Research groups who grow oxide films a few atomic layers thick need an atomic layer deposition system that fits a laboratory bench or a large glovebox. It feeds two vapours in turn to a hot, evacuated chamber, with nitrogen between them, and for deep samples it must be able to hold a vapour there. One person loads and runs it, often in thick gloves. The vapours include trimethylaluminium, water and ozone; the first burns in air.

The pump stands apart (140 L/min, KF25). The site gives nitrogen at up to 2.1 bar, air at 6.2 to 7.6 bar and a house exhaust, all on 6.35 mm tube. Sources join by 1/4 inch face seal fittings. Users bring two heating jackets of 100 W, with type K sensors.

Vapour may flow only with both sources and chamber closed up and the chamber under vacuum. Loss of air or current, or an emergency stop, must shut every gas valve.

We build 40 a year. We are an instrument maker with machining, sheet metal and welding, and have suppliers for castings, mouldings, printed parts, extrusions, rubber, springs, coatings and circuit boards.

| Target | Limit |
|---|---|
| Load | four 50.8 mm wafers, or a block 50.8 × 50.8 × 76.2 mm |
| Sample temperature | up to 250 °C, even within 10 °C |
| Vapour path, source valves to chamber | 150 °C or more |
| Shortest pulse | 100 ms |
| Base pressure | 0.02 mbar |
| Refillable water bottle, supplied | 30 cm³ or more |
| Size, doors shut, over everything | 400 wide, 460 deep, 400 mm high |
| Mass | 25 kg |
| Mains, jackets included | 120 V, 1,000 W |
| Touchable when shut, chamber hot | knobs 70 °C, other surfaces 80 °C |

The designer's answer:

**A chamber no larger than its load**

The block sets the chamber. Its 50.8 mm square has a diagonal of 71.8 mm, so a 74 mm round bore takes it with about 1 mm to spare at each corner. With 110.5 mm between gas inlet plate and door the volume is 475 cm³. At 140 L/min, or 2.33 L/s, the pump changes that in about 0.2 s, before losses in the line.

The alternative is a flat chamber with the four wafers side by side under a lid. Four 50.8 mm circles need a 123 mm bore, and the block makes it 51 mm deep: 600 cm³, with 1.2 kN of air on the lid. In the round bore the wafers stand on edge in a slotted chuck, 9.52 mm apart.

I also consider standing the bore upright, with its door on top. The chuck is 108 mm long and would have to be lifted out by its whole length above the cabinet, where a glovebox has little headroom. So the bore lies across the cabinet. Sources are on the left, then the valve block, the chamber, and a door in the right wall. The pump line drops from the chamber and leaves at the rear.

**Loading it hot**

The chuck is milled from 6061 aluminium. It lies on the curve of the bore, and its keel runs 0.3 mm above a flat sill in the mouth, which keeps it level as it slides out. A 3 mm stainless blade hooks into the keel, so gloves stay away from the hot metal.

The door's O-ring has a 3.5 mm cord in a groove 2.7 mm deep, a squeeze of 23% set by metal contact. Under vacuum the air holds the door with about 595 N (86.5 mm circle × 1 atm). Before there is vacuum something else must squeeze the ring. Several screws are slow in gloves, so I use one captive M6 screw opposite the hinge. At 1 N m, with a dry nut factor of 0.28, it pulls 1/(0.28 × 0.006) = 595 N. The hinge pins have 0.2 mm of play so that the door can settle on its ring.

**Two valves in one block**

Separate valves joined by tees would each leave at least a 15.2 mm gland as an unswept leg, where one vapour waits for the other. Instead both seats sit in one 316L block, 126 × 32 × 30 mm, and the nitrogen crosses both cavities whether their valves are open or shut. The long galleries are gun drilled, electropolished while open, then plugged and welded.

A solenoid on a block at 180 °C would cook its coil. Air pistons stand off the block on slim necks, and their small solenoid pilots sit on the cool floor. A 30 mm piston with a 10 mm stem has 628 mm², so 6.2 bar gives 390 N against a 110 N spring. The spring presses a PFA bead 6.7 to 7.7 mm in diameter (11.3 mm²) at about 10 MPa; how far it creeps under that at 180 °C is to be tested. Metal diaphragms keep the vapour from every sliding seal. Lift is 0.5 mm.

**A stop valve under the chamber**

For long soaks the chamber must be shut off close by, so an angle valve hangs directly below it. A welded bellows seals its stem. The spring shuts it with 350 N and takes 580 N when open; a 40 mm piston gives 730 N at 6.2 bar. A 60 W tape keeps the valve at 150 °C. The cylinder hangs on ceramic spacers, and gauge and vent valve stand out on long thin stubs.

A screen above the valve catches what falls from the chuck. It leaves 183 mm² open, and the gap round the poppet 239 mm², against 380 mm² in the 22 mm bore. I accept the screen's loss to protect the seat, and the gap's to keep the valve small.

**Even heat inside, cool hands outside**

A 400 W band heats the chamber. Steel 3 mm thick carries heat poorly along the wall, so the band draws a slit aluminium sleeve 3.9 mm thick onto it. That carries about 14 times as much (167 × 3.9 against 16 × 3). A 100 W cartridge in an aluminium block heats the manifold to 180 °C, and lagging covers the inlet between the two.

Outside come sewn jackets and a bare aluminium reflector. The door carries a shield 12 mm away on a ceramic spacer, with felt between. The knob is PEEK on a 5 mm steel stem. The shield nearly fills a recessed pan in the wall, which keeps fingers from the hot door behind it.

**Box, controls and bought parts**

Moulded or cast housings would need tooling for 40 sets a year. A frame of 20 mm profiles would take 40 mm from the width. The cabinet is therefore 1.5 mm DC01 sheet, laser cut, bent and powder coated, and carries itself. The source bay is a tray on the left wall with its own door.

I buy the flow controller, gauge, fittings, diaphragms, small solenoid valves, heaters, relays and a 5 inch resistive touchscreen, which works with gloves or its stylus. Of the circuit boards only the 100 × 60 mm interface board is our own. Stop button, air pressure switch, chamber door, gauge relay and source door lie in series by wire, so no software fault can open a source valve past them. The gauge relay also feeds the chamber band's relay: no vacuum, no chamber heat.

**What must go in first**

Electrics and gas fittings go onto the open base, and the welded shell comes down over them. The tested manifold is screwed to the left wall, then the flow controller follows. The chamber's face seal to the manifold is made up before its feet are screwed down, so the seal isn't forced into line. Door, recess and lagging follow. The pump line slides in from behind; rear panel, covers and source bay close the job.

**Against the brief**

- Load: met; the 74 mm bore takes the block's 71.8 mm diagonal, and the chuck holds four wafers.
- Temperature: to be tested. I estimate 297 to 300 °C along the wafers at a 300 °C setting, but only about 260 °C at flange and door. That cooler mouth is the price of a door without a heater. The block reaches 13 mm nearer to it than the wafers, and its evenness has yet to be estimated.
- Vapour path at 150 °C: to be tested, above all at the unheated inlet.
- 100 ms pulse, 0.02 mbar and holding a vapour with the stop valve shut: to be tested.
- Water bottle: met, about 40 cm³ against 30 (20 mm bore, 129 mm deep).
- Size: met, against 400 × 460 × 400 mm. The cabinet is 355 mm wide, 364 from the hinge to the stylus cord; height is 361 mm. Depth is about 417 mm, of which some 36 is stylus and cord ahead of the front, where they can be knocked.
- Mass: 22 kg by estimate, inside the 25 kg limit; to be weighed.
- Mains: met, 7.2 A × 120 V = 864 W of 1,000 W.
- Connections: met for gas (6.35 mm tube), sources (1/4 inch face seal), pump (KF25) and sensors (type K). The brief doesn't name the plugs of the jackets or their sensors, so I must ask.
- Touch temperatures: to be tested; I estimate 58 °C at the knob and 69 °C at the shield with the chamber at 300 °C. The handle must be calculated too: its steel stud is screwed into the hot door.
- Shut on failure: met for loss of current, by springs and normally closed valves, the flow controller's among them. Missed by one valve at an emergency stop or loss of air: the flow controller stays powered, so its own valve may stay open, but the nitrogen valve ahead of it shuts. The vent valve draws its 24 V from behind the air switch: fed ahead of it, it could go on filling the chamber with nitrogen after the air had failed, and only the controller could shut it. The price is that without air the chamber can't be vented. Before release the flow controller must draw its 24 V from behind the air switch too. Its supply comes through the input module, so a lead of its own, a plug for it on the interface board and an air switch whose contact takes another 0.17 A (4 W at 24 V) have still to be worked out.
- Vapour only when closed and under vacuum: met by the wired chain for chamber, vacuum and source door. The chain can't tell whether a bottle's own fitting is tight; that rests on the user's leak check, and the buyer has yet to say whether this is enough.

Four weak spots remain. In the valve block both galleries run on for 13 mm past the rear valve to their plugs, a pocket that only purging clears; the time for that must be worked out. The chamber door has no temperature lock, so mouth, door and chuck can be hot when it opens. I mean it to be loaded hot, so a lock would be overridden every time; so far there is only a hot-surface warning on the shield, beside the knob. The hazard stays open: the buyer must be asked whether hot loading is wanted, and if not, the door needs a lock. The brief promises no thermal fuses in the users' jackets, so before release each heated source needs a temperature limiter of ours that works without the controller and has its own sensor, since the jacket's can slip off. That need is missed: the limiter's setting, and a hold for its sensor that suits the users' own bottles, have still to be worked out. And the chamber grows by about 0.56 mm between its feet and its inlet end (122 mm × 280 K × 16.5 × 10⁻⁶), which the thin leg and the sheet behind the manifold must take up; the first unit has to show that the face seal stays tight. Two changes due before release aren't in the model yet: it still feeds the flow controller from ahead of the air switch, and it lacks the sources' temperature limiters.

design.py (build123d, millimetres) builds the pieces and their assembly, and ends with product, the parts list, where each made piece names the folder of its shop programs. Its other words: bodies: what moves as one, the first standing still; joins: how the copies of a body hold; joints: a tree, each at 0 in the pose drawn; after: joints that move first; holds_by: the pair that keeps a setting, or hand, or load; lifts_off: kept on by its weight, or free to be pulled out; stops: copies that meet at the end of a range; couples: gears, screws, belts and cables; springs: their two ends; cables: drawn only; order: each copy with the way it comes from, and how far; show: about six seconds of the product at work; comes_out: pulls right out; beside: lies by the product; bends: pressed aside as the other moves; in_place: wound, tied or threaded where it sits; yearly: how many are made in a year; spec: the ratings, loads, sizes and flows of such a product; turn: leaves its place by turning; aside: pushed off its place meanwhile; drives: what moves each axis; tools: tool points with their payload; harnesses: wires and cables with their ends, holds and runs, cut to length; tolerances: datums, sizes and fits that matter, by piece. Part 1 of 6:

FILE: design.py
"""Benchtop thermal atomic layer deposition system: two sources, hot-wall chamber for 2 inch samples."""
from collections import namedtuple
from math import cos, radians, sin, tan

from build123d import *


X, Y, Z = Vector(1, 0, 0), Vector(0, 1, 0), Vector(0, 0, 1)
CUT = Mode.SUBTRACT

# ---- Fasteners, by thread size
PITCH = {2.5: 0.45, 3: 0.5, 4: 0.7, 5: 0.8, 6: 1, 8: 1.25}
CLEAR = {2.5: 2.9, 3: 3.4, 4: 4.5, 5: 5.5, 6: 6.6}
WIDE = {3: 3.8, 4: 5}  # clearance holes that meet their nut across a bend
CLINCH_HOLE = {3: 4.2, 4: 5.4, 6: 8.7}
WASHER, HEAVY_WASHER, WIDE_WASHER = {3: (7, 3.2), 4: (9, 4.3)}, {4: (12, 4.3, 1.6), 5: (15, 5.3, 2)}, (20, 4.3, 1.25)
FINE_PITCH, DRILL_POINT, WASHER_THICK, FLAT_HEAD, PRESS = 1, 118, 0.5, 2.24, 0.03

# ---- Cabinet: x = 0 is the outside of the left wall, y = 0 the front face
SHEET, BEND = 1.5, 1.5
FOLD = SHEET + BEND
WIDTH, BAY, DEPTH = 276, 79, 366
UNDERSIDE, FRONT_TOP, TOP = 17, 195, 361
SLOPE, TIER_Y, CORNER = 31, 112, 25
DECK_CORNER = 27  # the upright corner as it lies in the sloping deck
FLOOR = UNDERSIDE + SHEET
REAR = DEPTH - SHEET  # outside of the rear panel
DECK = Plane((0, 0, FRONT_TOP), X, (0, -sin(radians(SLOPE)), cos(radians(SLOPE))))
TIER_FOOT, TIER_FLANGE, TOP_FLANGE, TOP_FLANGE_END = 264.1, 16, 12, 349
BASE_FLANGE, REAR_FLANGE, REAR_TOP = 25, 22, 356
COVER_SCREW_IN, COVER_SCREW_Z = 8, (269.5, 326)
TIER_SCREWS = [(x, z) for x in (COVER_SCREW_IN, WIDTH - COVER_SCREW_IN) for z in COVER_SCREW_Z] + [(WIDTH / 2, COVER_SCREW_Z[0])]
LIP_SCREWS = [(WIDTH / 2 + step, TOP - 12) for step in (-110, 0, 110)]
SILL_Z, LEFT_SILL_Y = 32.5, (28, 164.5, 301)
RIGHT_SILL_Y, REAR_SCREWS = (45, 173, 301), [(98, 86), (191, SILL_Z)]
HATCH_AT, HATCH, HATCH_LAP, HATCH_SCREWS = (106, 127), (116, 126), 12, (78, 138)
POST_Y, POST_Z = 352.5, (59, 178, 297)
FEET = [(x, y) for x in (15, WIDTH - 15) for y in (21, DEPTH - 21)]
FAN, FAN_DEEP, FAN_HOLES = 50, 15, 40
FRONT_FAN = (111, 56)
GRILLE_RINGS, GRILLE_WEB = ((21.3, 15.6), (12.3, 6.9)), 4.5
SLOT_HIGH, SLOT_PITCH, SLOT_MARGIN, SLOT_NEAR, SLOT_END = 7.6, 15.8, 12, 27, 239.5
REAR_VENTS = (WIDTH / 2, 290)

# ---- On the deck: x, and the way up the slope
SCREEN_AT, BEZEL, DISPLAY = (168.5, 66), (155, 97, 7), (108, 64)
SCREEN_CASE, SCREEN_SCREWS = (146, 86, 40), (126, 30)
BUTTON_AT, BUTTON_STROKE, PANEL_THREAD = (40, 91), 4, 16
STYLUS_AT, STYLUS_HIGH, STYLUS_D, STYLUS_END = (258, 88), 13, 8.5, -117
LATCH_AT, LATCH_GRIP, CAM_THICK, CAM_SQUARE = (-36, 57), 22, 2, 7

# ---- Source bay
DOOR_GAP, DOOR_FOOT, DOOR_REAR, DOOR_SLOT_END, DOOR_SWING = 1.2, 19, 360.5, -47, 190
TRAY_REAR, TRAY_TOP, TRAY_LIP, TRAY_FLANGE, STUD_TIP = 368.5, 358.5, 19, 27, -8.5
LEAF, LEAF_WIDE, KNUCKLE, KNUCKLE_PITCH, KNUCKLES, HINGE_FOOT = 1.2, 15, 6, 12.8, 26, 21
HINGE = Vector(-BAY + SHEET + LEAF / 2, TRAY_REAR - SHEET - KNUCKLE / 2, HINGE_FOOT)
PAST_FLAT = radians(DOOR_SWING - 180)
DOOR_STOP_X = HINGE.X + (HINGE.X + BAY) / cos(PAST_FLAT) + (TRAY_REAR - HINGE.Y) * tan(PAST_FLAT)
LEAF_HOLE_OUT, LEAF_HOLES = 10, [13.5 + 34.2 * k for k in range(10)]
HINGE_SCREWS = [(HINGE.X + LEAF_HOLE_OUT, HINGE_FOOT + z) for z in LEAF_HOLES]
BAY_FAN, GROMMET_AT, GROMMET_HOLE = (-36.5, 326), (-38, 277), 28
FAN_JACK, JACK_NOTCH, PLUG_OUT, PLUG_TAIL = (POST_Y, 235), 22, 11.5, 26
KEEPER_AT, KEEPER_WIDE, KEEPER_HIGH, KEEPER_FOOT, KEEPER_PLATE = (23, -37), 36, 22, 21, 34
KEEPER_THICK, KEEPER_HOLES = 2, [(-12.3, -11), (-12.3, 11)]
CATCH_AT, CATCH_HOLES, CATCH_HIGH, CATCH_EAR, STRIKE = (-62, 61), 37, 11.5, 1.5, (24, 9, 3)
SOCKET_Y, SOCKET_Z, SOCKET_BARREL, SOCKET_HOLES, STRAP_ANGLES = (101.5, 63.5), 105, 18, 20.5, (30, 35)
CAP_RIVET = (6.5, 9.2, 10.2)
JACK_Z, JACK_BODY = 130, (19, 10)
USB_AT, USB_MOUTH, USB_HOLES = (27.3, 114), (7, 14), 29
PLATE_CIRCLE, PLATE_CORNER, PLATE_THICK, PLATE_LAYERS = 18, 6.5, 3, 3
PLATE_JAWS, JAW_CORNER, PORT_HOLE = 16.1, 5, 21

# ---- Face seal 1/4 (9/16-18) and compression fitting 1/4 (7/16-20)
SEAL_THREAD, SEAL_PITCH, SEAL_BORE, SEAL_BEAD, SEAL_NECK, SEAL_GASKET = 14.29, 1.411, 4.6, 7.85, 8.9, 0.7
SEAL_NOSE, SEAL_MALE, SEAL_HEX, SEAL_HEX_LONG = 4.8, 15.7, 15.9, 6.5
SHORT_GLAND, LONG_GLAND, PORT_LONG, UNION_LONG = 15.2, 33.3, 37, 38.6
TUBE, TUBE_WALL, TUBE_THREAD, TUBE_PITCH = 6.35, 0.9, 11.11, 1.27
WeldSocket = namedtuple("WeldSocket", "bore lip groove")
WELD_SOCKET, NECK_SOCKET, RISER_SOCKET = 1.5, WeldSocket(SEAL_NECK + 0.1, 12, 22), WeldSocket(TUBE + 0.15, 9, 19)

# ---- Sources and manifold
AXIS_Y, PORT_Z, PORT_PITCH, MOUNT_PITCH = 223.5, 297, 93, 50
PORT_Y = (AXIS_Y - PORT_PITCH / 2, AXIS_Y + PORT_PITCH / 2)  # precursor, counter-reactant
MANIFOLD_X, MANIFOLD = 10, (30, 126, 32)
GALLERY, GALLERY_OFF, SUPPLY_X, RETURN_X, PLUG = 5, 7, 8.2, 14, (7, 1.5)
GALLERIES, GALLERY_LONG = [(SUPPLY_X, GALLERY_OFF), (RETURN_X, -GALLERY_OFF)], (MANIFOLD[1] + PORT_PITCH) / 2 + 2.5
CROSS_WAY, MANIFOLD_JACKET, JACKET_HEM = 3.5, 4, 1
PORT_TIP = MANIFOLD_X + WELD_SOCKET - PORT_LONG
ELBOW, ELBOW_DROP = 10.5, 11.3
BOTTLE_D, BOTTLE_BORE, BOTTLE_LONG, BOTTLE_CONE, BOTTLE_NECK, BOTTLE_BASE = 24, 20, 131, 5, 16.3, 2
BOTTLE_X = PORT_TIP - SEAL_GASKET - SHORT_GLAND - ELBOW / 2
UNION_TOP = PORT_Z - ELBOW_DROP - SHORT_GLAND - SEAL_GASKET
BOTTLE_Z = UNION_TOP - UNION_LONG - SEAL_GASKET - SHORT_GLAND - BOTTLE_NECK - BOTTLE_CONE - BOTTLE_LONG
HEATER_BLOCK, CARTRIDGE, CARTRIDGE_X, CARTRIDGE_SCREW = (30, 100, 18), (10, 100), 8, 12
HEATER_SCREWS, HEATER_SENSORS, HEATER_BOND = [(23, -22), (23, 22)], [(21, -40), (21, 0)], (21, 40)

# ---- Pulse valves: heights from the seat
Groove = namedtuple("Groove", "inner outer deep")
SEAT_X, SEAT, CAVITY, SEAT_COLLAR, SEAT_PROUD = 21, Groove(5.8, 9.2, 3), (19, 2), 10.4, 0.3
SEAT_BEAD, STAKE_IN, STAKE_ROOT = (6.7, 7.7), 0.4, 1.2
DIAPHRAGM, SEAL_LAND, CLAMP_RING, RING_FLANGE = (22.8, 0.3), (20, 21), (17.6, 11), 3.5
BONNET_THREAD, NUT_FLATS, NUT_HEX = 24, 27, (13.5, 19.5)
NECK, NECK_THREAD, NECK_FOOT, ACTUATOR_FLATS, CUP_FOOT, AIR_PORT = 17, 14, 2.5, 34, 22, 27

# ---- Air actuators of the pulse valves and of the stop valve: air opens, the spring shuts; heights away from the valve
Actuator = namedtuple("Actuator", "outside thread reach bore stem pocket floor ring_z spring_foot piston_top rim spring_head stroke")
PULSE = Actuator(outside=36, thread=32, reach=6.5, bore=30, stem=10, pocket=21,
                 floor=32, ring_z=36, spring_foot=38, piston_top=41, rim=52, spring_head=57, stroke=0.5)
STOP = Actuator(outside=48, thread=42, reach=13, bore=40, stem=10, pocket=34,
                floor=11, ring_z=16, spring_foot=16, piston_top=21, rim=49, spring_head=52, stroke=8)
Coil = namedtuple("Coil", "outside wire turns free fitted")
PULSE_SPRING = Coil(20, 2.5, 3.5, 25, PULSE.spring_head - PULSE.spring_foot)
STOP_SPRING = Coil(33, 4, 3.25, 48.5, STOP.spring_head - STOP.spring_foot)
PISTON_GROOVE, STEM_GROOVE = (2.6, 1.7), (2, 1.2)  # wide and deep, for cords of 2 and 1.5
AIR_THREAD, AIR_WAY, CAP_VENT, CAP_TOP, SPANNER_HOLE = 5, 2, 2.5, 3, 3
PISTON_PLAY, CAP_HOLES, LOCK_RING, LOCK_FLATS = 0.08, 11, (39, 4), 36

# ---- Flow controller and gas inlets
MFC_STUD_Z, MFC_STUD_PITCH = 181.5, (17, 80)
MFC_HALF, MFC_AXIS, MFC_FOOT = 62, 12.7, [(-9, -34.5), (9, 34.5)]  # MFC foot: 124 over the ends, two M4 at 69 x 18
MFC_DROP, MFC_HIGH, MFC_PLATE, MFC_SINK = 15, 85, 4, 9.2
MFC_Z, GAS_X = MFC_STUD_Z - MFC_DROP, SHEET + MFC_PLATE + MFC_AXIS
RISER_FOOT = MFC_Z + MFC_HALF + SEAL_GASKET + SHORT_GLAND
RISER_LONG, CHECK_VALVE = PORT_Z - MANIFOLD[2] / 2 + WELD_SOCKET - RISER_FOOT, (16, 14)
INLET_Z, AIR_INLET, EXHAUST_OUTLET, GAS_TAB, GAS_NOTCH = 56, (45, 80), (76, 80), (106, 96), (8.5, 88, 90)
TAB_Y, TEE_STOP, TEE_END, BULKHEAD_STOP, RESTRICTOR_END = REAR - SHEET, 10, 25.5, 16, 44
LINE_TOP = MFC_Z - MFC_HALF - SEAL_GASKET - SHORT_GLAND
LINE_LONG = LINE_TOP - INLET_Z - TEE_STOP
STUB_LONG = (TAB_Y - BULKHEAD_STOP - AXIS_Y - 3 * TEE_STOP) / 2
TEE_Y = AXIS_Y + 2 * TEE_STOP + STUB_LONG

# ---- Chamber
AXIS_Z, BORE, CHAMBER_D, MOUTH_X = PORT_Z - GALLERY_OFF, 74, 80, 236
INLET_TIP = MANIFOLD_X + MANIFOLD[0] - WELD_SOCKET + LONG_GLAND + SEAL_GASKET
CAP_X = INLET_TIP + PORT_LONG - WELD_SOCKET
CAP_RIM, CAP_REGISTER, CAP_THICK, PLENUM = 10, 2, 16, (56, 4)
SHOWER_SCREWS, SHOWER_RINGS, SHOWER_HOLE = 64, ((9, 6), (17, 12), (25, 18)), 2
CAP_BOND, LEG_SCREWS = (-26, -18), [(-10, -26), (10, -26)]
FLANGE_FRONT, FLANGE_REAR, FLANGE_HIGH, FLANGE_THICK, FLANGE_SOCKET, FLANGE_FEET = 66, 56, 100, 12, 5, 84
TUBE_LONG = MOUTH_X - FLANGE_THICK + FLANGE_SOCKET - CAP_X - CAP_RIM
MOUTH_LEAD, MOUTH_SILL, TUBE_SOCKET = 1, 33.7, CHAMBER_D + 0.2
Dovetail = namedtuple("Dovetail", "d mouth floor deep angle entry")
DOOR_RING, DOOR_GROOVE = (82, 3.5), Dovetail(d=86.5, mouth=3.2, floor=6.2, deep=2.7, angle=60, entry=6.5)
LID_D, LID_THICK, TONGUE, PIN_OFF, PIN, LID_SWING = 95, 12, 32, 63, 5, 100
PIN_LONG, PIN_PROUD, PIN_EYE = 24, 3, PIN + 0.2  # the play lets the door settle on its ring
FORK_HIGH, FORK_SCREWS, FORK_ROOT, FORK_FACE = 50, 22, -1, LID_THICK + 1
SCREW_OFF, EAR, EAR_HOLE, EAR_POCKET, THRUST_WASHER = 55, 22, 8, (13, 6), (7, 3)
DOOR_THREAD, DOOR_TURNS, DOOR_NUT, NUT_LEAD = 6, 8, 11, 3
SCREW_TIP, SCREW_SHOULDER, SCREW_COLLAR, SCREW_TOP, SCREW_STEM = -10, LID_THICK - EAR_POCKET[1] + THRUST_WASHER[1], 3, 36, 5
KNOB_D, KNOB_HUB, KNOB_FOOT, KNOB_HIGH, KNOB_FLUTE, KNOB_FLUTES = 36, (16, 6), 27.5, 15.5, 8, 10
CROSS_PIN, CROSS_PIN_UP = 2, 3
SHIELD_HIGH, SHIELD_FRONT, SHIELD_REAR, SHIELD_GAP, TAIL_ROOT, TAIL_HIGH, TAIL_SLOT = 100, 87, 83, 12, 48, 85, (91, 5)
DOOR_SWITCH, SWITCH_THREAD, SWITCH_HEAD, SWITCH_LONG, MAGNET = (-81.5, -32), 8, (12, 3), 20, (6, 3)
WARNING, WARNING_AT = (14.4, 2, 0.2), (-27.5, 30)  # on the shield, between knob and handle
SPACER_D, SHIM, ADJUST = 12, 1, 3
HOT_WALL = MOUTH_X - FLANGE_THICK - CAP_X
SPREADER, SPREADER_COLLAR, SPREADER_SLIT, SENSOR_CIRCLE, SENSOR_ANGLES = (88, HOT_WALL - 1), (100, 12), 4, 45, (130, 90)
BAND, BAND_UP, BAND_STRAP, LEAD_ANGLE = (96, 95), 18, 60, -45
BAND_LUG = Vector(8, -BAND[0] / 2 - 4)
BAND_SCREWS = [BAND_LUG + Z * BAND_STRAP * share for share in (0.25, 0.75)]
JACKET_D, JACKET_SEAM, JACKET_END, LAGGING = 116, 30, 8, (30, 22)
CUFF_REAR, LID_CLEAR, PAD_END = 75, 2, 53
SAMPLE, WAFER_THICK, WAFER_FLAT, WAFER_PITCH, WAFER_SLOT, WAFER_SUNK = 50.8, 0.28, 15.9, 9.52, 0.5, 6
CHUCK, KEEL, CHUCK_D, SLOT_SAW, SLOT_FLARE = (82, 48, 7.5), (108, 16, 8), BORE - 0.06, 52, (32, 1.6)
COUPON_POCKET, WAFER_NEST, SLOT_RELIEF, POCKET_CORNER = (72, 44, 1), (51.6, 0.5), (16, 36, 4), 4
KEEL_SLOT, KEEL_WEB, KEEL_LEDGE, KEEL_BRIDGE = (23, 3.3, 1.5), 2, 3, (12, 16)
ROD_THICK, ROD_BARB, ROD_SHANK, ROD_GRIP, ROD_AT = 3, (17.5, 21.5, 1.5), (6, 80), (14, 90), (90, 374)
WAFER_Y = [(k - 1.5) * WAFER_PITCH for k in range(4)]
CHUCK_X = CAP_X + CAP_THICK + SHEET
SHELF_X, SHELF_Z, SHELF_WIDE, UPRIGHT_WIDE, SHELF_FOOT = 104, 226, 154, 100, 20
LEG_WIDE, LEG_FOOT, LEG_FOOT_HOLE, LEG_RELIEF = 34, 20, 11, (-34, 1)
REFLECTOR_X, REFLECTOR = 167, (94, 124, 127)
REFLECTOR_ARCH, REFLECTOR_SCREWS = 40, (80, 140)
WELL_X, WELL, WELL_SCREWS = MOUTH_X + FORK_FACE, (184, 110), (200, 70)

# ---- Pump line: KF flanges as outside, recess, tube, bore; the stop valve's depths from its inlet face
KF25, KF16, KF_WEB = (40, 26.2, 25, 22), (30, 17.2, 20, 16), 3.9
PUMP_X, OUTLET_Z, PUMP_FACE = 204, 208, 381
PUMP_FLANGE, PUMP_HUB, PUMP_SOCKET = 12, 28, 7
VALVE_Z = OUTLET_Z - KF_WEB
STUB_SEAT, STUB_PLAY = 37.6, 0.1
SIDE_DOWN, SIDE_SEAT, SIDE_FACE, RELIEF_FACE = 32, 14.5, 62, 42
STUB_WALL, STUB_FOOT, STUB_HUB = 0.8, 7, 9
SEAT_DOWN, PUMP_DOWN, PUMP_SEAT, VALVE_LONG = 54, 74, 21.2, 100
VALVE_D, VALVE_BORE, VALVE_FLANGE, VALVE_BOLTS = 50, 40, 66, 57
PUMP_Z = VALVE_Z - PUMP_DOWN
POPPET, POPPET_STEM, POPPET_RING, BONNET_RING = (36, 6), 8, (26, 2.5), (43, 2)
POPPET_GROOVE, BONNET_GROOVE, SEAL_BAND, SEAL_RA = Groove(27, 33.4, 1.9), Groove(43.4, 48.6, 1.5), 0.05, 0.8
GROOVE_VENT, SPANNER_CIRCLE, STEM_PILOT, ROD_PLAY = 1, 9, (7, 3), 0.2
VALVE_NECK, VALVE_SHOULDER, VALVE_FOOT, VALVE_HEATER = 36, 14, 8, 62
SCREEN_HOLE, SCREEN_RINGS = 3.5, ((0, 1), (4.3, 6), (8.6, 12))
STOP_BONNET, STOP_SPIGOT, CYLINDER_SPACER, BONNET_PILOT, VALVE_BOND = 6, 3, (8, 6), 20, (32, 4.5)
CYLINDER_DOWN = VALVE_LONG + STOP_BONNET + CYLINDER_SPACER[1]
CYLINDER_REGISTER, CYLINDER_FLAT, ROD_TIP, ROD_RING_Z = (24, 2), 31.5, -4, 7
STEM_SHOULDER = SEAT_DOWN - CYLINDER_DOWN - ROD_TIP
LIP_NECK, LIP_GAP, LIP_HIGH = 20, 2, 3  # the thin collars that the bellows is welded to
BELLOWS_FOOT, BELLOWS_HEAD = STOP_SPIGOT + LIP_HIGH - VALVE_LONG, -SEAT_DOWN - POPPET[1] - LIP_HIGH
BELLOWS = (26, 14, BELLOWS_HEAD - BELLOWS_FOOT)
BUSH_D, BUSH_LONG, BUSH_TOP, STEM_CLEAR, BREATHER = 11, 10, 4, 9, 3
PUMP_TUBE = PUMP_FACE - PUMP_FLANGE + PUMP_SOCKET - AXIS_Y - PUMP_SEAT
COLLAR, COLLAR_SCREWS, COLLAR_FLOAT = (92, 56), (70, 34), 3.5

# ---- Pilot manifold: from the foot of the face that carries the three 15 mm solenoid valves
PILOT_AT, PILOT_BLOCK, PILOT_PITCH, PILOT_THICK = (72, 308), (60, 20, 28), 16, 14
PILOT_PORT_PITCH, PILOT_SCREW_PITCH, PILOT_GALLERY_Y, PILOT_OUTLET_Y, PILOT_FIXING_PITCH = 6.5, 9.7, 6, 14, 50
PILOT_STATIONS = [(k * PILOT_PITCH, PILOT_BLOCK[2] / 2) for k in (-1, 0, 1)]  # counter-reactant, precursor, stop valve

# ---- Electrics
RAIL_Y, RAIL_X, RAIL_LONG, RAIL_HIGH = 85, 143, 246, 7.5
RailUnit = namedtuple("RailUnit", "x wide long shoulder high poles")
IO_MODULE, POWER_SUPPLY = RailUnit(53, 54, 90, 36, 58, 0), RailUnit(164, 52.5, 90, 32, 54.5, 6)
CONTACTOR, BREAKER = RailUnit(215, 45, 58, 42, 57, 5), RailUnit(248, 18, 84, 44, 68, 2)
TERMINAL_WIDE, TERMINAL_DOWN, BRIDGE_SHAFTS, TWIN_ENTRY = 5.2, 9, (-3, 3), 4.4
# Earth, three switched neutrals, two jacket fuses, earth, then 24 V and 0 V twice
TERMINALS = [RailUnit(83 + k * TERMINAL_WIDE, TERMINAL_WIDE, 48, 28, 39, 1) for k in range(11)]
EARTH_TERMINALS, FUSE_TERMINALS, BRIDGES = (0, 6), (4, 5), ((2, 0), (8, 0), (9, 1))  # a bridge's middle terminal, and its shaft
END_STOPS = [RailUnit(unit.x + side * (unit.wide + 5) / 2, 5, 44, 20, 28, 0) for unit, side in ((IO_MODULE, -1), (BREAKER, 1))]
DUCT_X, DUCT_Y, DUCT, DUCT_SLOT, DUCT_PITCH = 150, 156, (164, 25, 40), 6, 10
RAIL_STUDS = [(x + side * half, y) for x, y, half in ((RAIL_X, RAIL_Y, 100), (DUCT_X, DUCT_Y, 65)) for side in (-1, 1)]
SHELF_STUDS = [(SHELF_X - 10, AXIS_Y + side * 35) for side in (-1, 1)]
EARTH_STUDS, PANEL_STUD, SHELL_STUD = [(260, 314), (262, 190)], (254, 112), (128, 49)
RING_THICK, SECOND_RING = 0.8, 4.5  # each ring lies under a lock washer and a nut of its own
BOARD_AT, BOARD, BOARD_CORNER, BOARD_HOLES, STANDOFF = (192, 298), (100, 60, 1.6), 2, (92, 52), 8
BOARD_PLUGS = {**{ref: (Vector(x, -BOARD[1] / 2), -Y) for ref, x in (("J1", -32.5), ("J9", -22.5), ("J3", -11.5), ("J2", 14.5), ("J4", 38))},
               **{ref: (Vector(-BOARD[0] / 2, y), -X) for ref, y in (("J6", -10), ("J5", 11.5))},
               **{ref: (Vector(x, BOARD[1] / 2), Y) for ref, x in (("J10", -33), ("J8", -23), ("J12", -13), ("J7", 22))},
               "J11": (Vector(BOARD[0] / 2, 4), X)}
RELAYS, RELAY_HOLES = [(AXIS_Y + side * 25, z) for z in (58, 121) for side in (-1, 1)], 47.6
MAINS_AT, MAINS_BODY, MAINS_HOLES, MAINS_PITCH = (240, 68), (27, 47), 40, 14
LEAD_HOLE, BASE_GROMMET, SHELF_GROMMET = 9.5, (18, 138), (199, 164)
PORCELAIN_AT, PORCELAIN, PORCELAIN_PITCH, PORCELAIN_FOOT = (198, 214.5), (44.5, 18, 15), 11.5, 4
TIE_MOUNT, TIE_HIGH = 12.5, 3.5

# ---- Where wires and hoses meet the bought units, each in its own frame: the mouth, the way out, the row of pins
Port = namedtuple("Port", "at out row")
RJ45, USB_A, D_SUB_9 = (12, 6.9, 13), (12.6, 5.2, 12), (17, 8.4, 6)
CONTROLLER_IO, CONTROLLER_BUS, CONTROLLER_POWER, CONTROLLER_USB = (
    Port(Vector(x, y, -SCREEN_CASE[2] - 3), -Z, X) for x, y in ((-10, 10), (-48, 10), (0, -26), (-42, -26)))
IO_ZONES, IO_FLOW, IO_GAUGE, IO_JACKETS, IO_BUS = (
    Port(Vector(x, y, IO_MODULE.shoulder), Z, X) for x, y in ((-17.5, 36), (2, 36), (19.5, 36), (-12, -36), (14, -36)))
RELAY_LINE, RELAY_LOAD, RELAY_INPUT = (Port(Vector(x, y, 26), Z, X) for x, y in ((-14, 22), (14, 22), (0, -8)))
MAINS_TABS, MAINS_EARTH = (Port(Vector(0, y, -24), -Z, X) for y in (-16, 2))
STOP_TABS, CUTOUT_TABS = Port(Vector(0, 0, -33), -Z, X), Port(Vector(0, 0, 12), Z, X)
SOCKET_CUPS, JACK_SCREWS, FAN_JACK_TAGS = (Port(Vector(0, 0, z), -Z, X) for z in (-26, -20, -13))
CATCH_LEAD, SENSOR_LEAD, CARTRIDGE_LEAD = Port(Vector(-4, 3, -SHEET - 1.2), Y, X), Port(Z * 10, Z, X), Port(Z * 0, -Z, X)
PORCELAIN_FEED, PORCELAIN_CARTRIDGE, PORCELAIN_BAND = (
    Port(Vector(k * PORCELAIN_PITCH, 0, 6) + out * PORCELAIN[1] / 2, out, X) for k, out in ((0, Y), (-1, -Y), (1, -Y)))
LEAD_WAY = X.rotate(Axis.Z, LEAD_ANGLE)
BAND_LEAD, VALVE_HEATER_LEAD = Port(LEAD_WAY * (BAND[0] / 2 + 2) + Z * 8, LEAD_WAY, Z), Port(Vector(0, -VALVE_HEATER / 2 - 3, -85), -Y, X)
CARRIER_LEAD, RELIEF_OUTLET = Port(Vector(36, 0, -14), -Z, X), Port(Vector(0, 23, -16), Y, X)
EXHAUST_MOUTH = Port(Vector(TEE_END, 0, -20), X, Y)
FLOW_SOCKET, GAUGE_SOCKET, VENT_LEAD = Port(Vector(45, -19, 25), -Y, X), Port(Vector(-26, 0, -34), -X, Y), Port(Vector(11, 0, -46), X, Z)
GAUGE_RELAY, CYLINDER_PORT = Port(Vector(21, 0, -34), X, Y), Port(Vector(CYLINDER_FLAT, 0, STOP.floor / 2), X, Y)
PILOT_LEAD, SWITCH_LEAD, REED_LEAD = Port(Vector(0, 32, PILOT_THICK / 2), Y, Z), Port(Vector(8, 0, 17), X, Z), Port(-Z * SWITCH_LONG, -Z, X)
STRAIGHT_MOUTH, ELBOW_MOUTH = Port(Z * 14, Z, X), Port(Vector(21, 0, 10), X, Y)


# ======== Features

def on(point, way, across=None):
    """A place whose z points along way."""
    across = across or (Y if abs(way.X) > 0.9 else X)
    return Plane(point, across - way * across.dot(way), way).location


def on_deck(at, high=0):
    return DECK.location * Pos(*at, high)


def under_deck(y):
    return FRONT_TOP - SHEET / cos(radians(SLOPE)) + y * tan(radians(SLOPE))


def corners(wide, high, centre=(0, 0)):
    return [(centre[0] + u * wide / 2, centre[1] + v * high / 2) for u in (-1, 1) for v in (-1, 1)]


def circle_of(count, radius, start=0, centre=(0, 0)):
    turns = [radians(start + 360 * k / count) for k in range(count)]
    return [(centre[0] + radius * cos(a), centre[1] + radius * sin(a)) for a in turns]


def at_x(x, places):
    return [Vector(x, y, z) for y, z in places]


def at_y(y, places):
    return [Vector(x, y, z) for x, z in places]


def at_z(z, places):
    return [Vector(x, y, z) for x, y in places]


def outline(*points):
    """A polygon; a third number rounds that corner."""
    with BuildSketch() as sketch:
        Polygon(*[p[:2] for p in points], align=None)
        for u, v, radius in (p for p in points if len(p) == 3):
            fillet(sketch.vertices().sort_by_distance((u, v, 0))[0], radius)
    return sketch.sketch


def oblong(wide, high, radius=0, centre=(0, 0)):
    with BuildSketch() as sketch:
        with Locations(centre):
            RectangleRounded(wide, high, radius) if radius else Rectangle(wide, high)
    return sketch.sketch


def hexagon(flats):
    with BuildSketch() as sketch:
        RegularPolygon(flats / 2, 6, major_radius=False)
    return sketch.sketch


def triangle(across, corner):
    """Equal sides round a circle, with rounded corners, one of them along x."""
    return outline(*[(*p, corner) for p in circle_of(3, across)])


def pad(sketch, start, end, plane=Plane.XY, mode=Mode.ADD):
    """Extrudes a sketch between two heights over a plane."""
    extrude(plane.offset(start) * sketch, end - start, dir=plane.z_dir, mode=mode)


def block(xs, ys, zs, mode=Mode.ADD):
    pad(oblong(abs(xs[1] - xs[0]), abs(ys[1] - ys[0]), centre=(sum(xs) / 2, sum(ys) / 2)), *zs, mode=mode)


def turned(*profile, mode=Mode.ADD):
    """Revolves a profile of (diameter, z) about z."""
    revolve(Plane.XZ * outline(*[(d / 2, *rest) for d, *rest in profile]), Axis.Z, mode=mode)


def rod(points, way, d, length, mode=Mode.ADD):
    with Locations(*[on(p, way) for p in points]):
        Cylinder(d / 2, length, align=(Align.CENTER, Align.CENTER, Align.MIN), mode=mode)


def drill(points, way, d, depth=SHEET):
    rod(points, way, d, depth, CUT)


def blind(points, way, d, depth):
    """Holes that end in the drill's point."""
    drill(points, way, d, depth)
    with Locations(*[on(Vector(p) + way * depth, way) for p in points]):
        Cone(d / 2, 0, d / 2 / tan(radians(DRILL_POINT / 2)), align=(Align.CENTER, Align.CENTER, Align.MIN), mode=CUT)


def tap(points, way, size, depth):
    """Blind tapped holes, drilled three pitches deeper."""
    drill(points, way, size, depth)
    blind(points, way, size - PITCH[size], depth + 3 * PITCH[size])


def weld_socket(points, way, size=NECK_SOCKET):
    """Takes a gland's neck or a tube; the groove round it leaves a lip about as thin as their wall."""
    drill(points, way, size.groove, WELD_SOCKET)
    rod(points, way, size.lip, WELD_SOCKET)
    drill(points, way, size.bore, WELD_SOCKET)


def disc(d, start, end, mode=Mode.ADD):
    rod([(0, 0, start)], Z, d, end - start, mode)


def ring(outer, inner, start, end, mode=Mode.ADD):
    turned((inner, start), (outer, start), (outer, end), (inner, end), mode=mode)


def terminal_plug(poles):
    """The nose of a pluggable terminal of 3.81 pitch."""
    return 3.81 * poles + 1, 7, 6


def receptacle(port, plug, shroud=0):
    """The socket for a plug's nose, in a shroud if it stands proud."""
    wide, high, deep = plug
    mouth = Plane(on(*port))
    if shroud:
        pad(oblong(wide + 2, high + 2), -shroud, 0, mouth)
    pad(oblong(wide, high), -deep, 0, mouth, CUT)


def fold(start, end, out, up, leg, angle=90, radius=BEND, mitre=(0, 0), corner=2, thick=SHEET):
    """Bends the edge start-end of a panel that runs toward out, round toward up, and adds a flat leg.
    The edge lies on the outside of the bend; mitre shortens the leg's far edge at each end."""
    start, along = Vector(start), Vector(end) - Vector(start)
    axis = Axis(start + up * (radius + thick), out.cross(up))
    edge_face = Plane(start, along, along.cross(up))
    revolve(edge_face * oblong(along.length, thick, centre=(along.length / 2, thick / 2)), axis, angle)
    if leg:
        c, s = cos(radians(angle)), sin(radians(angle))
        onward, inward = out * c + up * s, up * c - out * s
        face = Plane(axis.position - inward * (radius + thick / 2), along, along.cross(onward))
        rounding = (corner,) if corner else ()
        flat = outline((0, 0), (along.length, 0), (along.length - mitre[1], leg, *rounding), (mitre[0], leg, *rounding))
        pad(flat, -thick / 2, thick / 2, face)


# ======== Places that several pieces share

KEEPER = Plane(on_deck((0, KEEPER_AT[0]), KEEPER_AT[1]).position, DECK.y_dir, -X)
KEEPER_STUDS = [tuple(KEEPER.from_local_coords(p))[1:] for p in KEEPER_HOLES]
PLATE_TURNS = (180, 0)
PLATE_SCREWS = [p for y, turn in zip(PORT_Y, PLATE_TURNS) for p in circle_of(3, PLATE_CIRCLE, turn, (y, PORT_Z))]
MOUNT_SCREWS = [(AXIS_Y + side * MOUNT_PITCH / 2, PORT_Z) for side in (-1, 1)]
MFC_STUDS = corners(*MFC_STUD_PITCH, (AXIS_Y, MFC_STUD_Z))
SOCKET_SCREWS = [p for y in SOCKET_Y for p in corners(SOCKET_HOLES, SOCKET_HOLES, (y, SOCKET_Z))]
SOCKET_POLES, STOP_POLES = circle_of(3, 4, 90), corners(7, 7)
USB_SCREWS = [(USB_AT[0], USB_AT[1] + side * USB_HOLES / 2) for side in (-1, 1)]
POSTS = [(POST_Y, z) for z in POST_Z]
LEFT_SILL, RIGHT_SILL = ([(y, SILL_Z) for y in row] for row in (LEFT_SILL_Y, RIGHT_SILL_Y))
CATCH_SCREWS = [(CATCH_AT[0], CATCH_AT[1] + side * CATCH_HOLES / 2) for side in (-1, 1)]
SHELF_SCREWS = [(AXIS_Y + side * 55, SHELF_Z - 12) for side in (-1, 1)]
WELL_FIXINGS, HATCH_FIXINGS = corners(*WELL_SCREWS, (AXIS_Y, AXIS_Z)), corners(*HATCH_SCREWS, HATCH_AT)
CHAMBER_FEET = [(MOUTH_X - FLANGE_THICK / 2, AXIS_Y + side * FLANGE_FEET / 2) for side in (-1, 1)]
LEG_FEET = [(CAP_X + LEG_FOOT_HOLE, AXIS_Y + y) for y, _ in LEG_SCREWS]
REFLECTOR_FEET = corners(*REFLECTOR_SCREWS, (REFLECTOR_X, AXIS_Y))
RELAY_SCREWS = [(y, z + side * RELAY_HOLES / 2) for y, z in RELAYS for side in (-1, 1)]
PORCELAIN_SCREWS = [(PORCELAIN_AT[0] + side * PORCELAIN_PITCH, PORCELAIN_AT[1]) for side in (-1, 1)]
COLLAR_FIXINGS = corners(*COLLAR_SCREWS, (PUMP_X, PUMP_Z))
MAINS_SCREWS = [(MAINS_AT[0] + side * MAINS_HOLES / 2, MAINS_AT[1]) for side in (-1, 1)]
INLETS = [(GAS_X, INLET_Z), AIR_INLET]
KNOB_GRIP = circle_of(KNOB_FLUTES, (KNOB_D + KNOB_FLUTE) / 2 - 1.6)
PIN_SCREWS = [(PIN_OFF - FLANGE_REAR, side * (FORK_HIGH + TONGUE) / 4) for side in (1, -1)]
SPREADER_SENSORS = [circle_of(1, SENSOR_CIRCLE, angle)[0] for angle in SENSOR_ANGLES]  # thermocouple and cut-out
SIDE_WAYS = [(Y, X), (-Y, X), (X, Z)]  # vent, gauge and relief ports, each with the way that its clamp parts
BONNET_SCREWS = circle_of(4, VALVE_BOLTS / 2, 45)
VALVE_WAIST = [(VALVE_NECK, 8 - SEAT_DOWN), (VALVE_D - 2, 6 - SEAT_DOWN), (VALVE_D, 5 - SEAT_DOWN)]
PILOT_SCREWS = [(x + side * PILOT_SCREW_PITCH / 2, z) for x, z in PILOT_STATIONS for side in (-1, 1)]
PILOT_FIXINGS = [(side * PILOT_FIXING_PITCH / 2, PILOT_OUTLET_Y) for side in (-1, 1)]
PILOT_OUTLETS = [Vector(x, PILOT_OUTLET_Y, PILOT_BLOCK[2]) for x, _ in PILOT_STATIONS]
PILOT_SUPPLY, PILOT_EXHAUST = (Vector(0, PILOT_GALLERY_Y, PILOT_BLOCK[2] / 2 + side * PILOT_PORT_PITCH) for side in (1, -1))
# Adhesive tie mounts: the sheet that carries each, and its place with x along the bundle
TIES = {"mains": ("Base-1", on((248, 225, FLOOR), Z, Y)), "coil": ("Base-1", on((228, 215, FLOOR), Z, Y)),
        "controller": ("Base-1", on((205, 225, FLOOR), Z, Y)), "fan floor": ("Base-1", on((100, 346, FLOOR), Z, X)),
        "carrier rear": ("Base-1", on((60, 352, FLOOR), Z, X)), "carrier side": ("Base-1", on((16, 285, FLOOR), Z, Y)),
        "heaters low": ("Chamber shelf-1", on((SHELF_X, 184, 80), -X, Z)), "heaters high": ("Chamber shelf-1", on((SHELF_X, 184, 128), -X, Z)),
        "precursor air": ("Chamber shelf-1", on((SHELF_X, 262, 172), -X, Z)), "reactant air": ("Left wall-1", on((SHEET, 296, 170), X, Z)),
        **{f"door {place}": ("Source tray-1", on((*at, UNDERSIDE), -Z, X + Y)) for place, at in (("near", (-14, 116)), ("far", (-46, 86)))},
        "sensors high": ("Left wall-1", on((SHEET, 145, 275), X, Z)), "sensors low": ("Left wall-1", on((SHEET, 145, 160), X, Z)),
        "stop": ("Left wall-1", on((SHEET, 168, 90), X, Z)),
        "fan high": ("Left wall-1", on((SHEET, 322, 190), X, Z)), "fan low": ("Left wall-1", on((SHEET, 322, 95), X, Z)),
        **{f"gauge {place}": ("Front shell-1", on((WIDTH - SHEET, y, 125), -X, Y)) for place, y in (("rear", 268), ("front", 174))},
        "chamber door": ("Front shell-1", on((WIDTH - SHEET, 130, 212), -X, Z))}


# ======== Cabinet

def grille(centre):
    """Two hexagonal rings of openings, parted by three webs."""
    with BuildSketch() as sketch:
        with Locations(centre):
            for outer, inner in GRILLE_RINGS:
                RegularPolygon(outer, 6, major_radius=False)
                RegularPolygon(inner, 6, major_radius=False, mode=CUT)
            with PolarLocations(FAN / 3, 3):
                Rectangle(FAN / 2, GRILLE_WEB, mode=CUT)
    return sketch.sketch


def vent_slot(square_end, other_end, row, slant=0):
    """A slot in the upper (1) or lower (-1) row; beside the grille its end follows the hexagon."""
    near, far = (FRONT_FAN[1] + row * (SLOT_PITCH + side * SLOT_HIGH) / 2 for side in (-1, 1))
    return outline((square_end, near), (other_end + slant * SLOT_HIGH * tan(radians(30)), near), (other_end, far), (square_end, far))


def side_wall(x, inward, front):
    """The stepped side, with the two relieved flanges that carry the top cover."""
    top, tier = TOP - SHEET, TIER_Y + SHEET
    flange_y, flange_z = TIER_Y + CORNER + 1, TOP - CORNER - 1
    relief = FOLD + SHEET
    profile = outline(
        (front, UNDERSIDE), (REAR, UNDERSIDE), (REAR, top, 2), (TOP_FLANGE_END + SHEET, top),
        (TOP_FLANGE_END + SHEET, top - relief), (TOP_FLANGE_END, top - relief), (TOP_FLANGE_END, top - FOLD),
        (flange_y, top - FOLD), (flange_y, top - relief), (flange_y - SHEET, top - relief), (flange_y - SHEET, top - 0.3),
        (tier + 0.3, top - 0.3, 22.6), (tier + 0.3, flange_z + SHEET), (tier + relief, flange_z + SHEET),
        (tier + relief, flange_z), (tier + FOLD, flange_z), (tier + FOLD, TIER_FOOT), (tier + relief, TIER_FOOT, 1.2),
        (tier + relief, under_deck(tier), 1.2), (tier, under_deck(tier)), (front, under_deck(front)))
    pad(profile, x, x + inward.X * SHEET, Plane.YZ)
    fold((x, flange_y, top - FOLD), (x, TOP_FLANGE_END, top - FOLD), Z, inward, TOP_FLANGE - FOLD)
    fold((x, tier + FOLD, TIER_FOOT), (x, tier + FOLD, flange_z), -Y, inward, TIER_FLANGE - FOLD)


def front_with_corner(edge_x, side_x, foot, foot_corner=()):
    """The front face and its rolled corner, whose top edge climbs with the deck."""
    out = X if side_x > edge_x else -X
    bend_x, lap = side_x - out.X * CORNER, SHEET * sin(radians(SLOPE))
    face = outline((edge_x, foot, *foot_corner), (bend_x, foot), (bend_x, under_deck(lap)), (edge_x, under_deck(lap)))
    fold((bend_x, 0, foot), (bend_x, 0, under_deck(CORNER) + 1), out, Y, 0, radius=CORNER - SHEET)
    sections = []
    for turn in map(radians, range(-15, 106, 15)):
        radial = out * sin(turn) - Y * cos(turn)
        rim = Vector(bend_x, CORNER, under_deck(CORNER - (CORNER - lap * cos(turn)) * cos(turn)))
        sections.append(Plane(rim, radial, radial.cross(Z)) * oblong(8, 20, centre=(CORNER, 10)))
    loft(sections, mode=CUT)
    pad(face, 0, -SHEET, Plane.XZ)


def slope_to(upstand_y):
    return upstand_y / cos(radians(SLOPE)) - BEND * tan(radians(90 - SLOPE) / 2)


def deck_with_upstand(edge_x, side_x, upstand_y, span, top, corner):
    """The sloping sheet, bent upright at its rear between the two x of span."""
    long = slope_to(upstand_y)
    pad(outline((edge_x, 0), (side_x, 0, DECK_CORNER), (side_x, long), (edge_x, long)), -SHEET, 0, DECK)
    leg = top - on_deck((0, long), BEND).position.Z
    fold(*[on_deck((x, long), -SHEET).position for x in span], DECK.y_dir, DECK.z_dir, leg, 90 - SLOPE, corner=corner)


def make_left_wall():
    with BuildPart() as wall:
        side_wall(0, X, SHEET)
        drill(at_y(TIER_Y + SHEET, TIER_SCREWS[:2]), Y, CLINCH_HOLE[3])
        drill(at_x(0, LEFT_SILL + POSTS + MFC_STUDS), X, WIDE[4])
        drill(at_x(0, MOUNT_SCREWS), X, CLEAR[4])
        drill(at_x(0, PLATE_SCREWS), X, CLINCH_HOLE[4])
        drill(at_x(0, KEEPER_STUDS), X, 4)
        drill([(0, y, PORT_Z) for y in PORT_Y], X, PORT_HOLE)
        drill([(0, y, SOCKET_Z) for y in SOCKET_Y], X, SOCKET_BARREL + 0.5)
        drill(at_x(0, SOCKET_SCREWS + USB_SCREWS), X, CLEAR[2.5])
        drill(at_x(0, [FAN_JACK]), X, 8.2)
        for y in SOCKET_Y:
            pad(oblong(JACK_BODY[0] + 0.2, JACK_BODY[1] + 0.2, centre=(y, JACK_Z)), 0, SHEET, Plane.YZ, CUT)
        pad(oblong(*USB_MOUTH, centre=USB_AT), 0, SHEET, Plane.YZ, CUT)
    return wall.part


def make_front_shell():
    with BuildPart() as shell:
        front_with_corner(0, WIDTH, UNDERSIDE)
        side_wall(WIDTH, -X, CORNER)
        pad(grille(FRONT_FAN), 0, -SHEET, Plane.XZ, CUT)
        for row in (1, -1):
            pad(vent_slot(SLOT_MARGIN, FRONT_FAN[0] - SLOT_NEAR, row, -1), 0, -SHEET, Plane.XZ, CUT)
        pad(vent_slot(SLOT_END, FRONT_FAN[0] + SLOT_NEAR, -1, 1), 0, -SHEET, Plane.XZ, CUT)
        drill(at_y(0, corners(FAN_HOLES, FAN_HOLES, FRONT_FAN)), Y, CLEAR[3])
        drill(at_y(TIER_Y + SHEET, TIER_SCREWS[2:4]), Y, CLINCH_HOLE[3])
        # Window for the chamber door's well, hatch to the breaker and the rail, and the right wall's fixings
        pad(oblong(WELL[0] + 2 * BEND, WELL[1] + 2 * BEND, 1, (AXIS_Y, AXIS_Z)), WIDTH - SHEET, WIDTH, Plane.YZ, CUT)
        pad(oblong(*HATCH, 8, HATCH_AT), WIDTH - SHEET, WIDTH, Plane.YZ, CUT)
        drill(at_x(WIDTH, RIGHT_SILL + POSTS + SHELF_SCREWS), -X, WIDE[4])
        drill(at_x(WIDTH, WELL_FIXINGS + HATCH_FIXINGS), -X, CLINCH_HOLE[3])
        drill(at_x(WIDTH, [SHELL_STUD]), -X, 4)
    return shell.part


def make_hatch_cover():
    """Behind it lie the breaker, the jackets' fuses and all screws of the rail."""
    with BuildPart() as cover:
        pad(oblong(HATCH[0] + 2 * HATCH_LAP, HATCH[1] + 2 * HATCH_LAP, 8), 0, SHEET)
        drill(at_z(0, corners(*HATCH_SCREWS)), Z, CLEAR[3])
    return cover.part


def make_deck():
    with BuildPart() as deck:
        deck_with_upstand(0, WIDTH, TIER_Y + SHEET, (TIER_FLANGE + 2, WIDTH - TIER_FLANGE - 2), COVER_SCREW_Z[0] + 8, 2)
        for x in (TIER_FLANGE / 2, WIDTH - TIER_FLANGE / 2):  # beside the upstand the deck runs on under the top cover
            pad(oblong(TIER_FLANGE, 4, centre=(x, slope_to(TIER_Y + SHEET))), -SHEET, 0, DECK)
        drill(at_y(TIER_Y + SHEET, TIER_SCREWS[4:]), Y, CLINCH_HOLE[3])
        pad(oblong(SCREEN_CASE[0] + 1, SCREEN_CASE[1] + 1, 1, SCREEN_AT), -SHEET, 0, DECK, CUT)
        drill([on_deck(BUTTON_AT).position], -DECK.z_dir, PANEL_THREAD + 0.3)
    return deck.part


def make_top_cover():
    shoulder, rear_bend = TOP - CORNER, DEPTH - FOLD
    with BuildPart() as cover:
        block((0, WIDTH), (TIER_Y, TIER_Y + SHEET), (TIER_FOOT, shoulder))
        fold((0, TIER_Y, shoulder), (WIDTH, TIER_Y, shoulder), Z, Y, rear_bend - TIER_Y - CORNER, radius=CORNER - SHEET, corner=0)
        fold((0, rear_bend, TOP), (WIDTH, rear_bend, TOP), Y, -Z, 16)  # rear lip
        drill(at_y(TIER_Y, TIER_SCREWS) + at_y(REAR, LIP_SCREWS), Y, WIDE[3])
    return cover.part

def make_base():
    """A pan whose flanges stand inside the shell. A tab on the rear one carries the gas fittings."""
    left, right, front, rear = SHEET + FOLD, WIDTH - SHEET - FOLD, 2 + FOLD, REAR - SHEET - FOLD
    side_end = REAR - REAR_FLANGE - 3
    with BuildPart() as base:
        pad(outline((left, front), (right, front, CORNER - 4), (right, rear), (left, rear)), UNDERSIDE, FLOOR)
        fold((left, front + 3, UNDERSIDE), (left, side_end, UNDERSIDE), -X, Z, BASE_FLANGE - FOLD)
        fold((right, CORNER + 5, UNDERSIDE), (right, side_end, UNDERSIDE), X, Z, BASE_FLANGE - FOLD)
        fold((left + 3, rear, UNDERSIDE), (right - 3, rear, UNDERSIDE), Y, Z, BASE_FLANGE - FOLD)
        fold((left + 3, front, UNDERSIDE), (right - CORNER, front, UNDERSIDE), -Y, Z, TOP_FLANGE - FOLD)
        pad(outline((left + 3, SILL_Z), (GAS_TAB[0], SILL_Z), (*GAS_TAB, 4), (left + 3, GAS_TAB[1], 4)), -TAB_Y, SHEET - TAB_Y, Plane.XZ)
        drill(at_y(TAB_Y, INLETS[:1]), -Y, 13)  # the fitting finds its place on the rigid line
        drill(at_y(TAB_Y, [AIR_INLET, EXHAUST_OUTLET]), -Y, 11.5)
        drill(at_x(SHEET, LEFT_SILL) + at_x(WIDTH - 2 * SHEET, RIGHT_SILL), X, CLINCH_HOLE[4])
        drill(at_y(REAR - SHEET, REAR_SCREWS), -Y, CLINCH_HOLE[4])
        drill(at_z(UNDERSIDE, FEET), Z, CLINCH_HOLE[6])
        drill(at_z(UNDERSIDE, RAIL_STUDS + SHELF_STUDS + EARTH_STUDS), Z, 4)
        drill([p + PILOT_AT for p in at_z(UNDERSIDE, PILOT_FIXINGS)], Z, CLEAR[4])
        drill(at_z(UNDERSIDE, [BASE_GROMMET]), Z, LEAD_HOLE)
        drill(at_z(UNDERSIDE, corners(*BOARD_HOLES, BOARD_AT)), Z, CLINCH_HOLE[3])
    return base.part


def make_rear_panel():
    """Carries the mains inlet and lets the cooling air out; it comes off over the gas fittings."""
    left, right = SHEET + FOLD, WIDTH - SHEET - FOLD
    with BuildPart() as panel:
        block((left, right), (REAR - SHEET, REAR), (UNDERSIDE, REAR_TOP))
        below_jack, above_jack = (FAN_JACK[1] + side * JACK_NOTCH / 2 for side in (-1, 1))
        for x, out, foot, head in ((left, -X, UNDERSIDE, below_jack), (left, -X, above_jack, REAR_TOP), (right, X, UNDERSIDE, REAR_TOP)):
            fold((x, REAR, foot), (x, REAR, head), out, -Y, REAR_FLANGE - FOLD)
        drill(at_x(SHEET, POSTS) + at_x(WIDTH - 2 * SHEET, POSTS), X, CLINCH_HOLE[4])
        drill(at_y(REAR, LIP_SCREWS + MAINS_SCREWS), -Y, CLINCH_HOLE[3])
        drill(at_y(REAR, COLLAR_FIXINGS), -Y, CLINCH_HOLE[4])
        drill(at_y(REAR, REAR_SCREWS), -Y, WIDE[4])
        start, stop, top = GAS_NOTCH
        pad(outline((start, 0), (stop, 0), (stop, top, 4), (start, top, 4)), -REAR, SHEET - REAR, Plane.XZ, CUT)
        drill(at_y(REAR, [PANEL_STUD]), -Y, 4)
        drill([(PUMP_X, REAR, PUMP_Z)], -Y, KF25[0] + 2 * COLLAR_FLOAT + 1)
        with BuildSketch(Plane.XZ.offset(-REAR)):
            with Locations(MAINS_AT):
                RectangleRounded(MAINS_BODY[0] + 0.6, MAINS_BODY[1] + 0.6, 1)
            with Locations(REAR_VENTS), GridLocations(76, SLOT_PITCH / 2, 3, 10):
                SlotOverall(66, 4)
        extrude(amount=SHEET, mode=CUT)
    return panel.part


def make_pump_port_plate():
    """Two of them close round the pump tube wherever the chamber has put it. Wide washers then clamp them,
    and they take the pull of the pump's hose."""
    half, high = (side / 2 for side in COLLAR)
    with BuildPart() as plate:
        pad(outline((-half, 0.1), (half, 0.1), (half, high, 4), (-half, high, 4)), 0, SHEET)
        disc(KF25[2] + 1, 0, SHEET, CUT)  # room for the hot line to grow
        drill(at_z(0, corners(*COLLAR_SCREWS)[1::2]), Z, 4 + 2 * COLLAR_FLOAT)
    return plate.part


def make_screen_clamp():
    """Screwed to the back of the controller, its edge bears under the deck."""
    side = (SCREEN_CASE[0] - SCREEN_SCREWS[0]) / 2 + 1
    with BuildPart() as clamp:
        pad(outline((-6, -22, 2), (side, -22), (side, 22), (-6, 22, 2)), -SHEET, 0)
        fold((side, -22, -SHEET), (side, 22, -SHEET), X, Z, SCREEN_CASE[2] - FOLD)
        drill([(0, way * SCREEN_SCREWS[1] / 2, 0) for way in (-1, 1)], -Z, CLEAR[3])
    return clamp.part


def make_foot():
    with BuildPart() as foot:
        turned((0, 0), (18.5, 0, 0.8), (18.5, 3, 1), (11.5, 8, 6), (10, 11), (6, 11), (6, 30), (0, 30))
        pad(hexagon(10), 11, 13)
    return foot.part


# ======== Source bay

def make_source_tray():
    """Floor and rear wall of the bay, with mitred flanges against the left wall.
    At the end of the hinge's swing the door meets the rear wall's edge along its whole height."""
    wall, rear, front = -FOLD, TRAY_REAR - FOLD, 2 + FOLD
    hinge_side, nose = DOOR_STOP_X, CORNER - BAY
    foot, head, leg = UNDERSIDE + FOLD, TRAY_TOP - FOLD, TRAY_FLANGE - FOLD
    with BuildPart() as tray:
        pad(outline((wall, front), (wall, rear), (-BAY, rear, 1), (-BAY, 0, CORNER - 0.5), (nose, 0), (nose, front + SHEET),
                    (nose + SHEET, front + SHEET), (nose + SHEET, front)), UNDERSIDE, FLOOR)
        fold((nose + SHEET, front, UNDERSIDE), (wall - 1, front, UNDERSIDE), -Y, Z, TRAY_LIP - FOLD)
        fold((wall, front + 1, UNDERSIDE), (wall, rear - 0.5, UNDERSIDE), X, Z, leg, mitre=(3, leg), corner=1)
        fold((hinge_side, rear, UNDERSIDE), (wall, rear, UNDERSIDE), Y, Z, head - foot, corner=0)
        fold((hinge_side, TRAY_REAR, head), (wall - 1, TRAY_REAR, head), Z, -Y, rear - TOP_FLANGE_END)
        fold((wall, TRAY_REAR, foot + 0.5), (wall, TRAY_REAR, head - 1), X, -Y, leg, mitre=(leg, 0), corner=3)
        edge, half = TRAY_REAR - TRAY_FLANGE, JACK_NOTCH / 2
        notch = [(edge - FOLD, JACK_NOTCH), (edge, JACK_NOTCH), (edge, half, 3), (FAN_JACK[0] + 7, half, 2)]
        pad(outline(*[(y, FAN_JACK[1] - side * z, *corner) for side in (1, -1) for y, z, *corner in notch[::side]]), -SHEET, 0, Plane.YZ, CUT)
        drill(at_x(0, LEFT_SILL + POSTS), -X, WIDE[4])
        pad(grille(BAY_FAN), -TRAY_REAR, SHEET - TRAY_REAR, Plane.XZ, CUT)
        drill(at_y(TRAY_REAR, corners(FAN_HOLES, FAN_HOLES, BAY_FAN)), -Y, CLEAR[3])
        drill(at_y(TRAY_REAR, [GROMMET_AT]), -Y, GROMMET_HOLE)
        drill(at_y(TRAY_REAR, HINGE_SCREWS), -Y, WIDE[3])
        drill(at_z(UNDERSIDE, CATCH_SCREWS), Z, CLINCH_HOLE[3])
        drill([(CATCH_AT[0] + CATCH_LEAD.at.X, CATCH_AT[1], UNDERSIDE)], Z, 6.5)
    return tray.part


def make_door_wrap():
    tier, top = TIER_Y + SHEET, TOP - SHEET
    with BuildPart() as wrap:
        front_with_corner(-DOOR_GAP, -BAY, DOOR_FOOT, (5,))
        side = outline((CORNER, DOOR_FOOT), (DOOR_REAR, DOOR_FOOT), (DOOR_REAR, top), (tier, top, CORNER - SHEET),
                       (tier, under_deck(tier), FOLD), (CORNER, under_deck(CORNER)))
        pad(side, -BAY, SHEET - BAY, Plane.YZ)
        for row in (1, -1):
            pad(vent_slot(DOOR_SLOT_END, -SLOT_MARGIN, row), 0, -SHEET, Plane.XZ, CUT)
    return wrap.part


def make_door_roof():
    shoulder = TOP - CORNER
    with BuildPart() as roof:
        deck_with_upstand(-DOOR_GAP, -BAY, TIER_Y, (-BAY, -DOOR_GAP), shoulder, 0)
        fold((-BAY, TIER_Y, shoulder), (-DOOR_GAP, TIER_Y, shoulder), Z, Y, HINGE.Y - TIER_Y - CORNER, radius=CORNER - SHEET)
        drill([on_deck(LATCH_AT).position], -DECK.z_dir, PANEL_THREAD + 0.3)
    return roof.part


def make_catch_strike():
    """The magnet pulls on this pad inside the door."""
    with BuildPart() as strike:
        pad(oblong(*STRIKE[:2], 2), 0, STRIKE[2])
    return strike.part
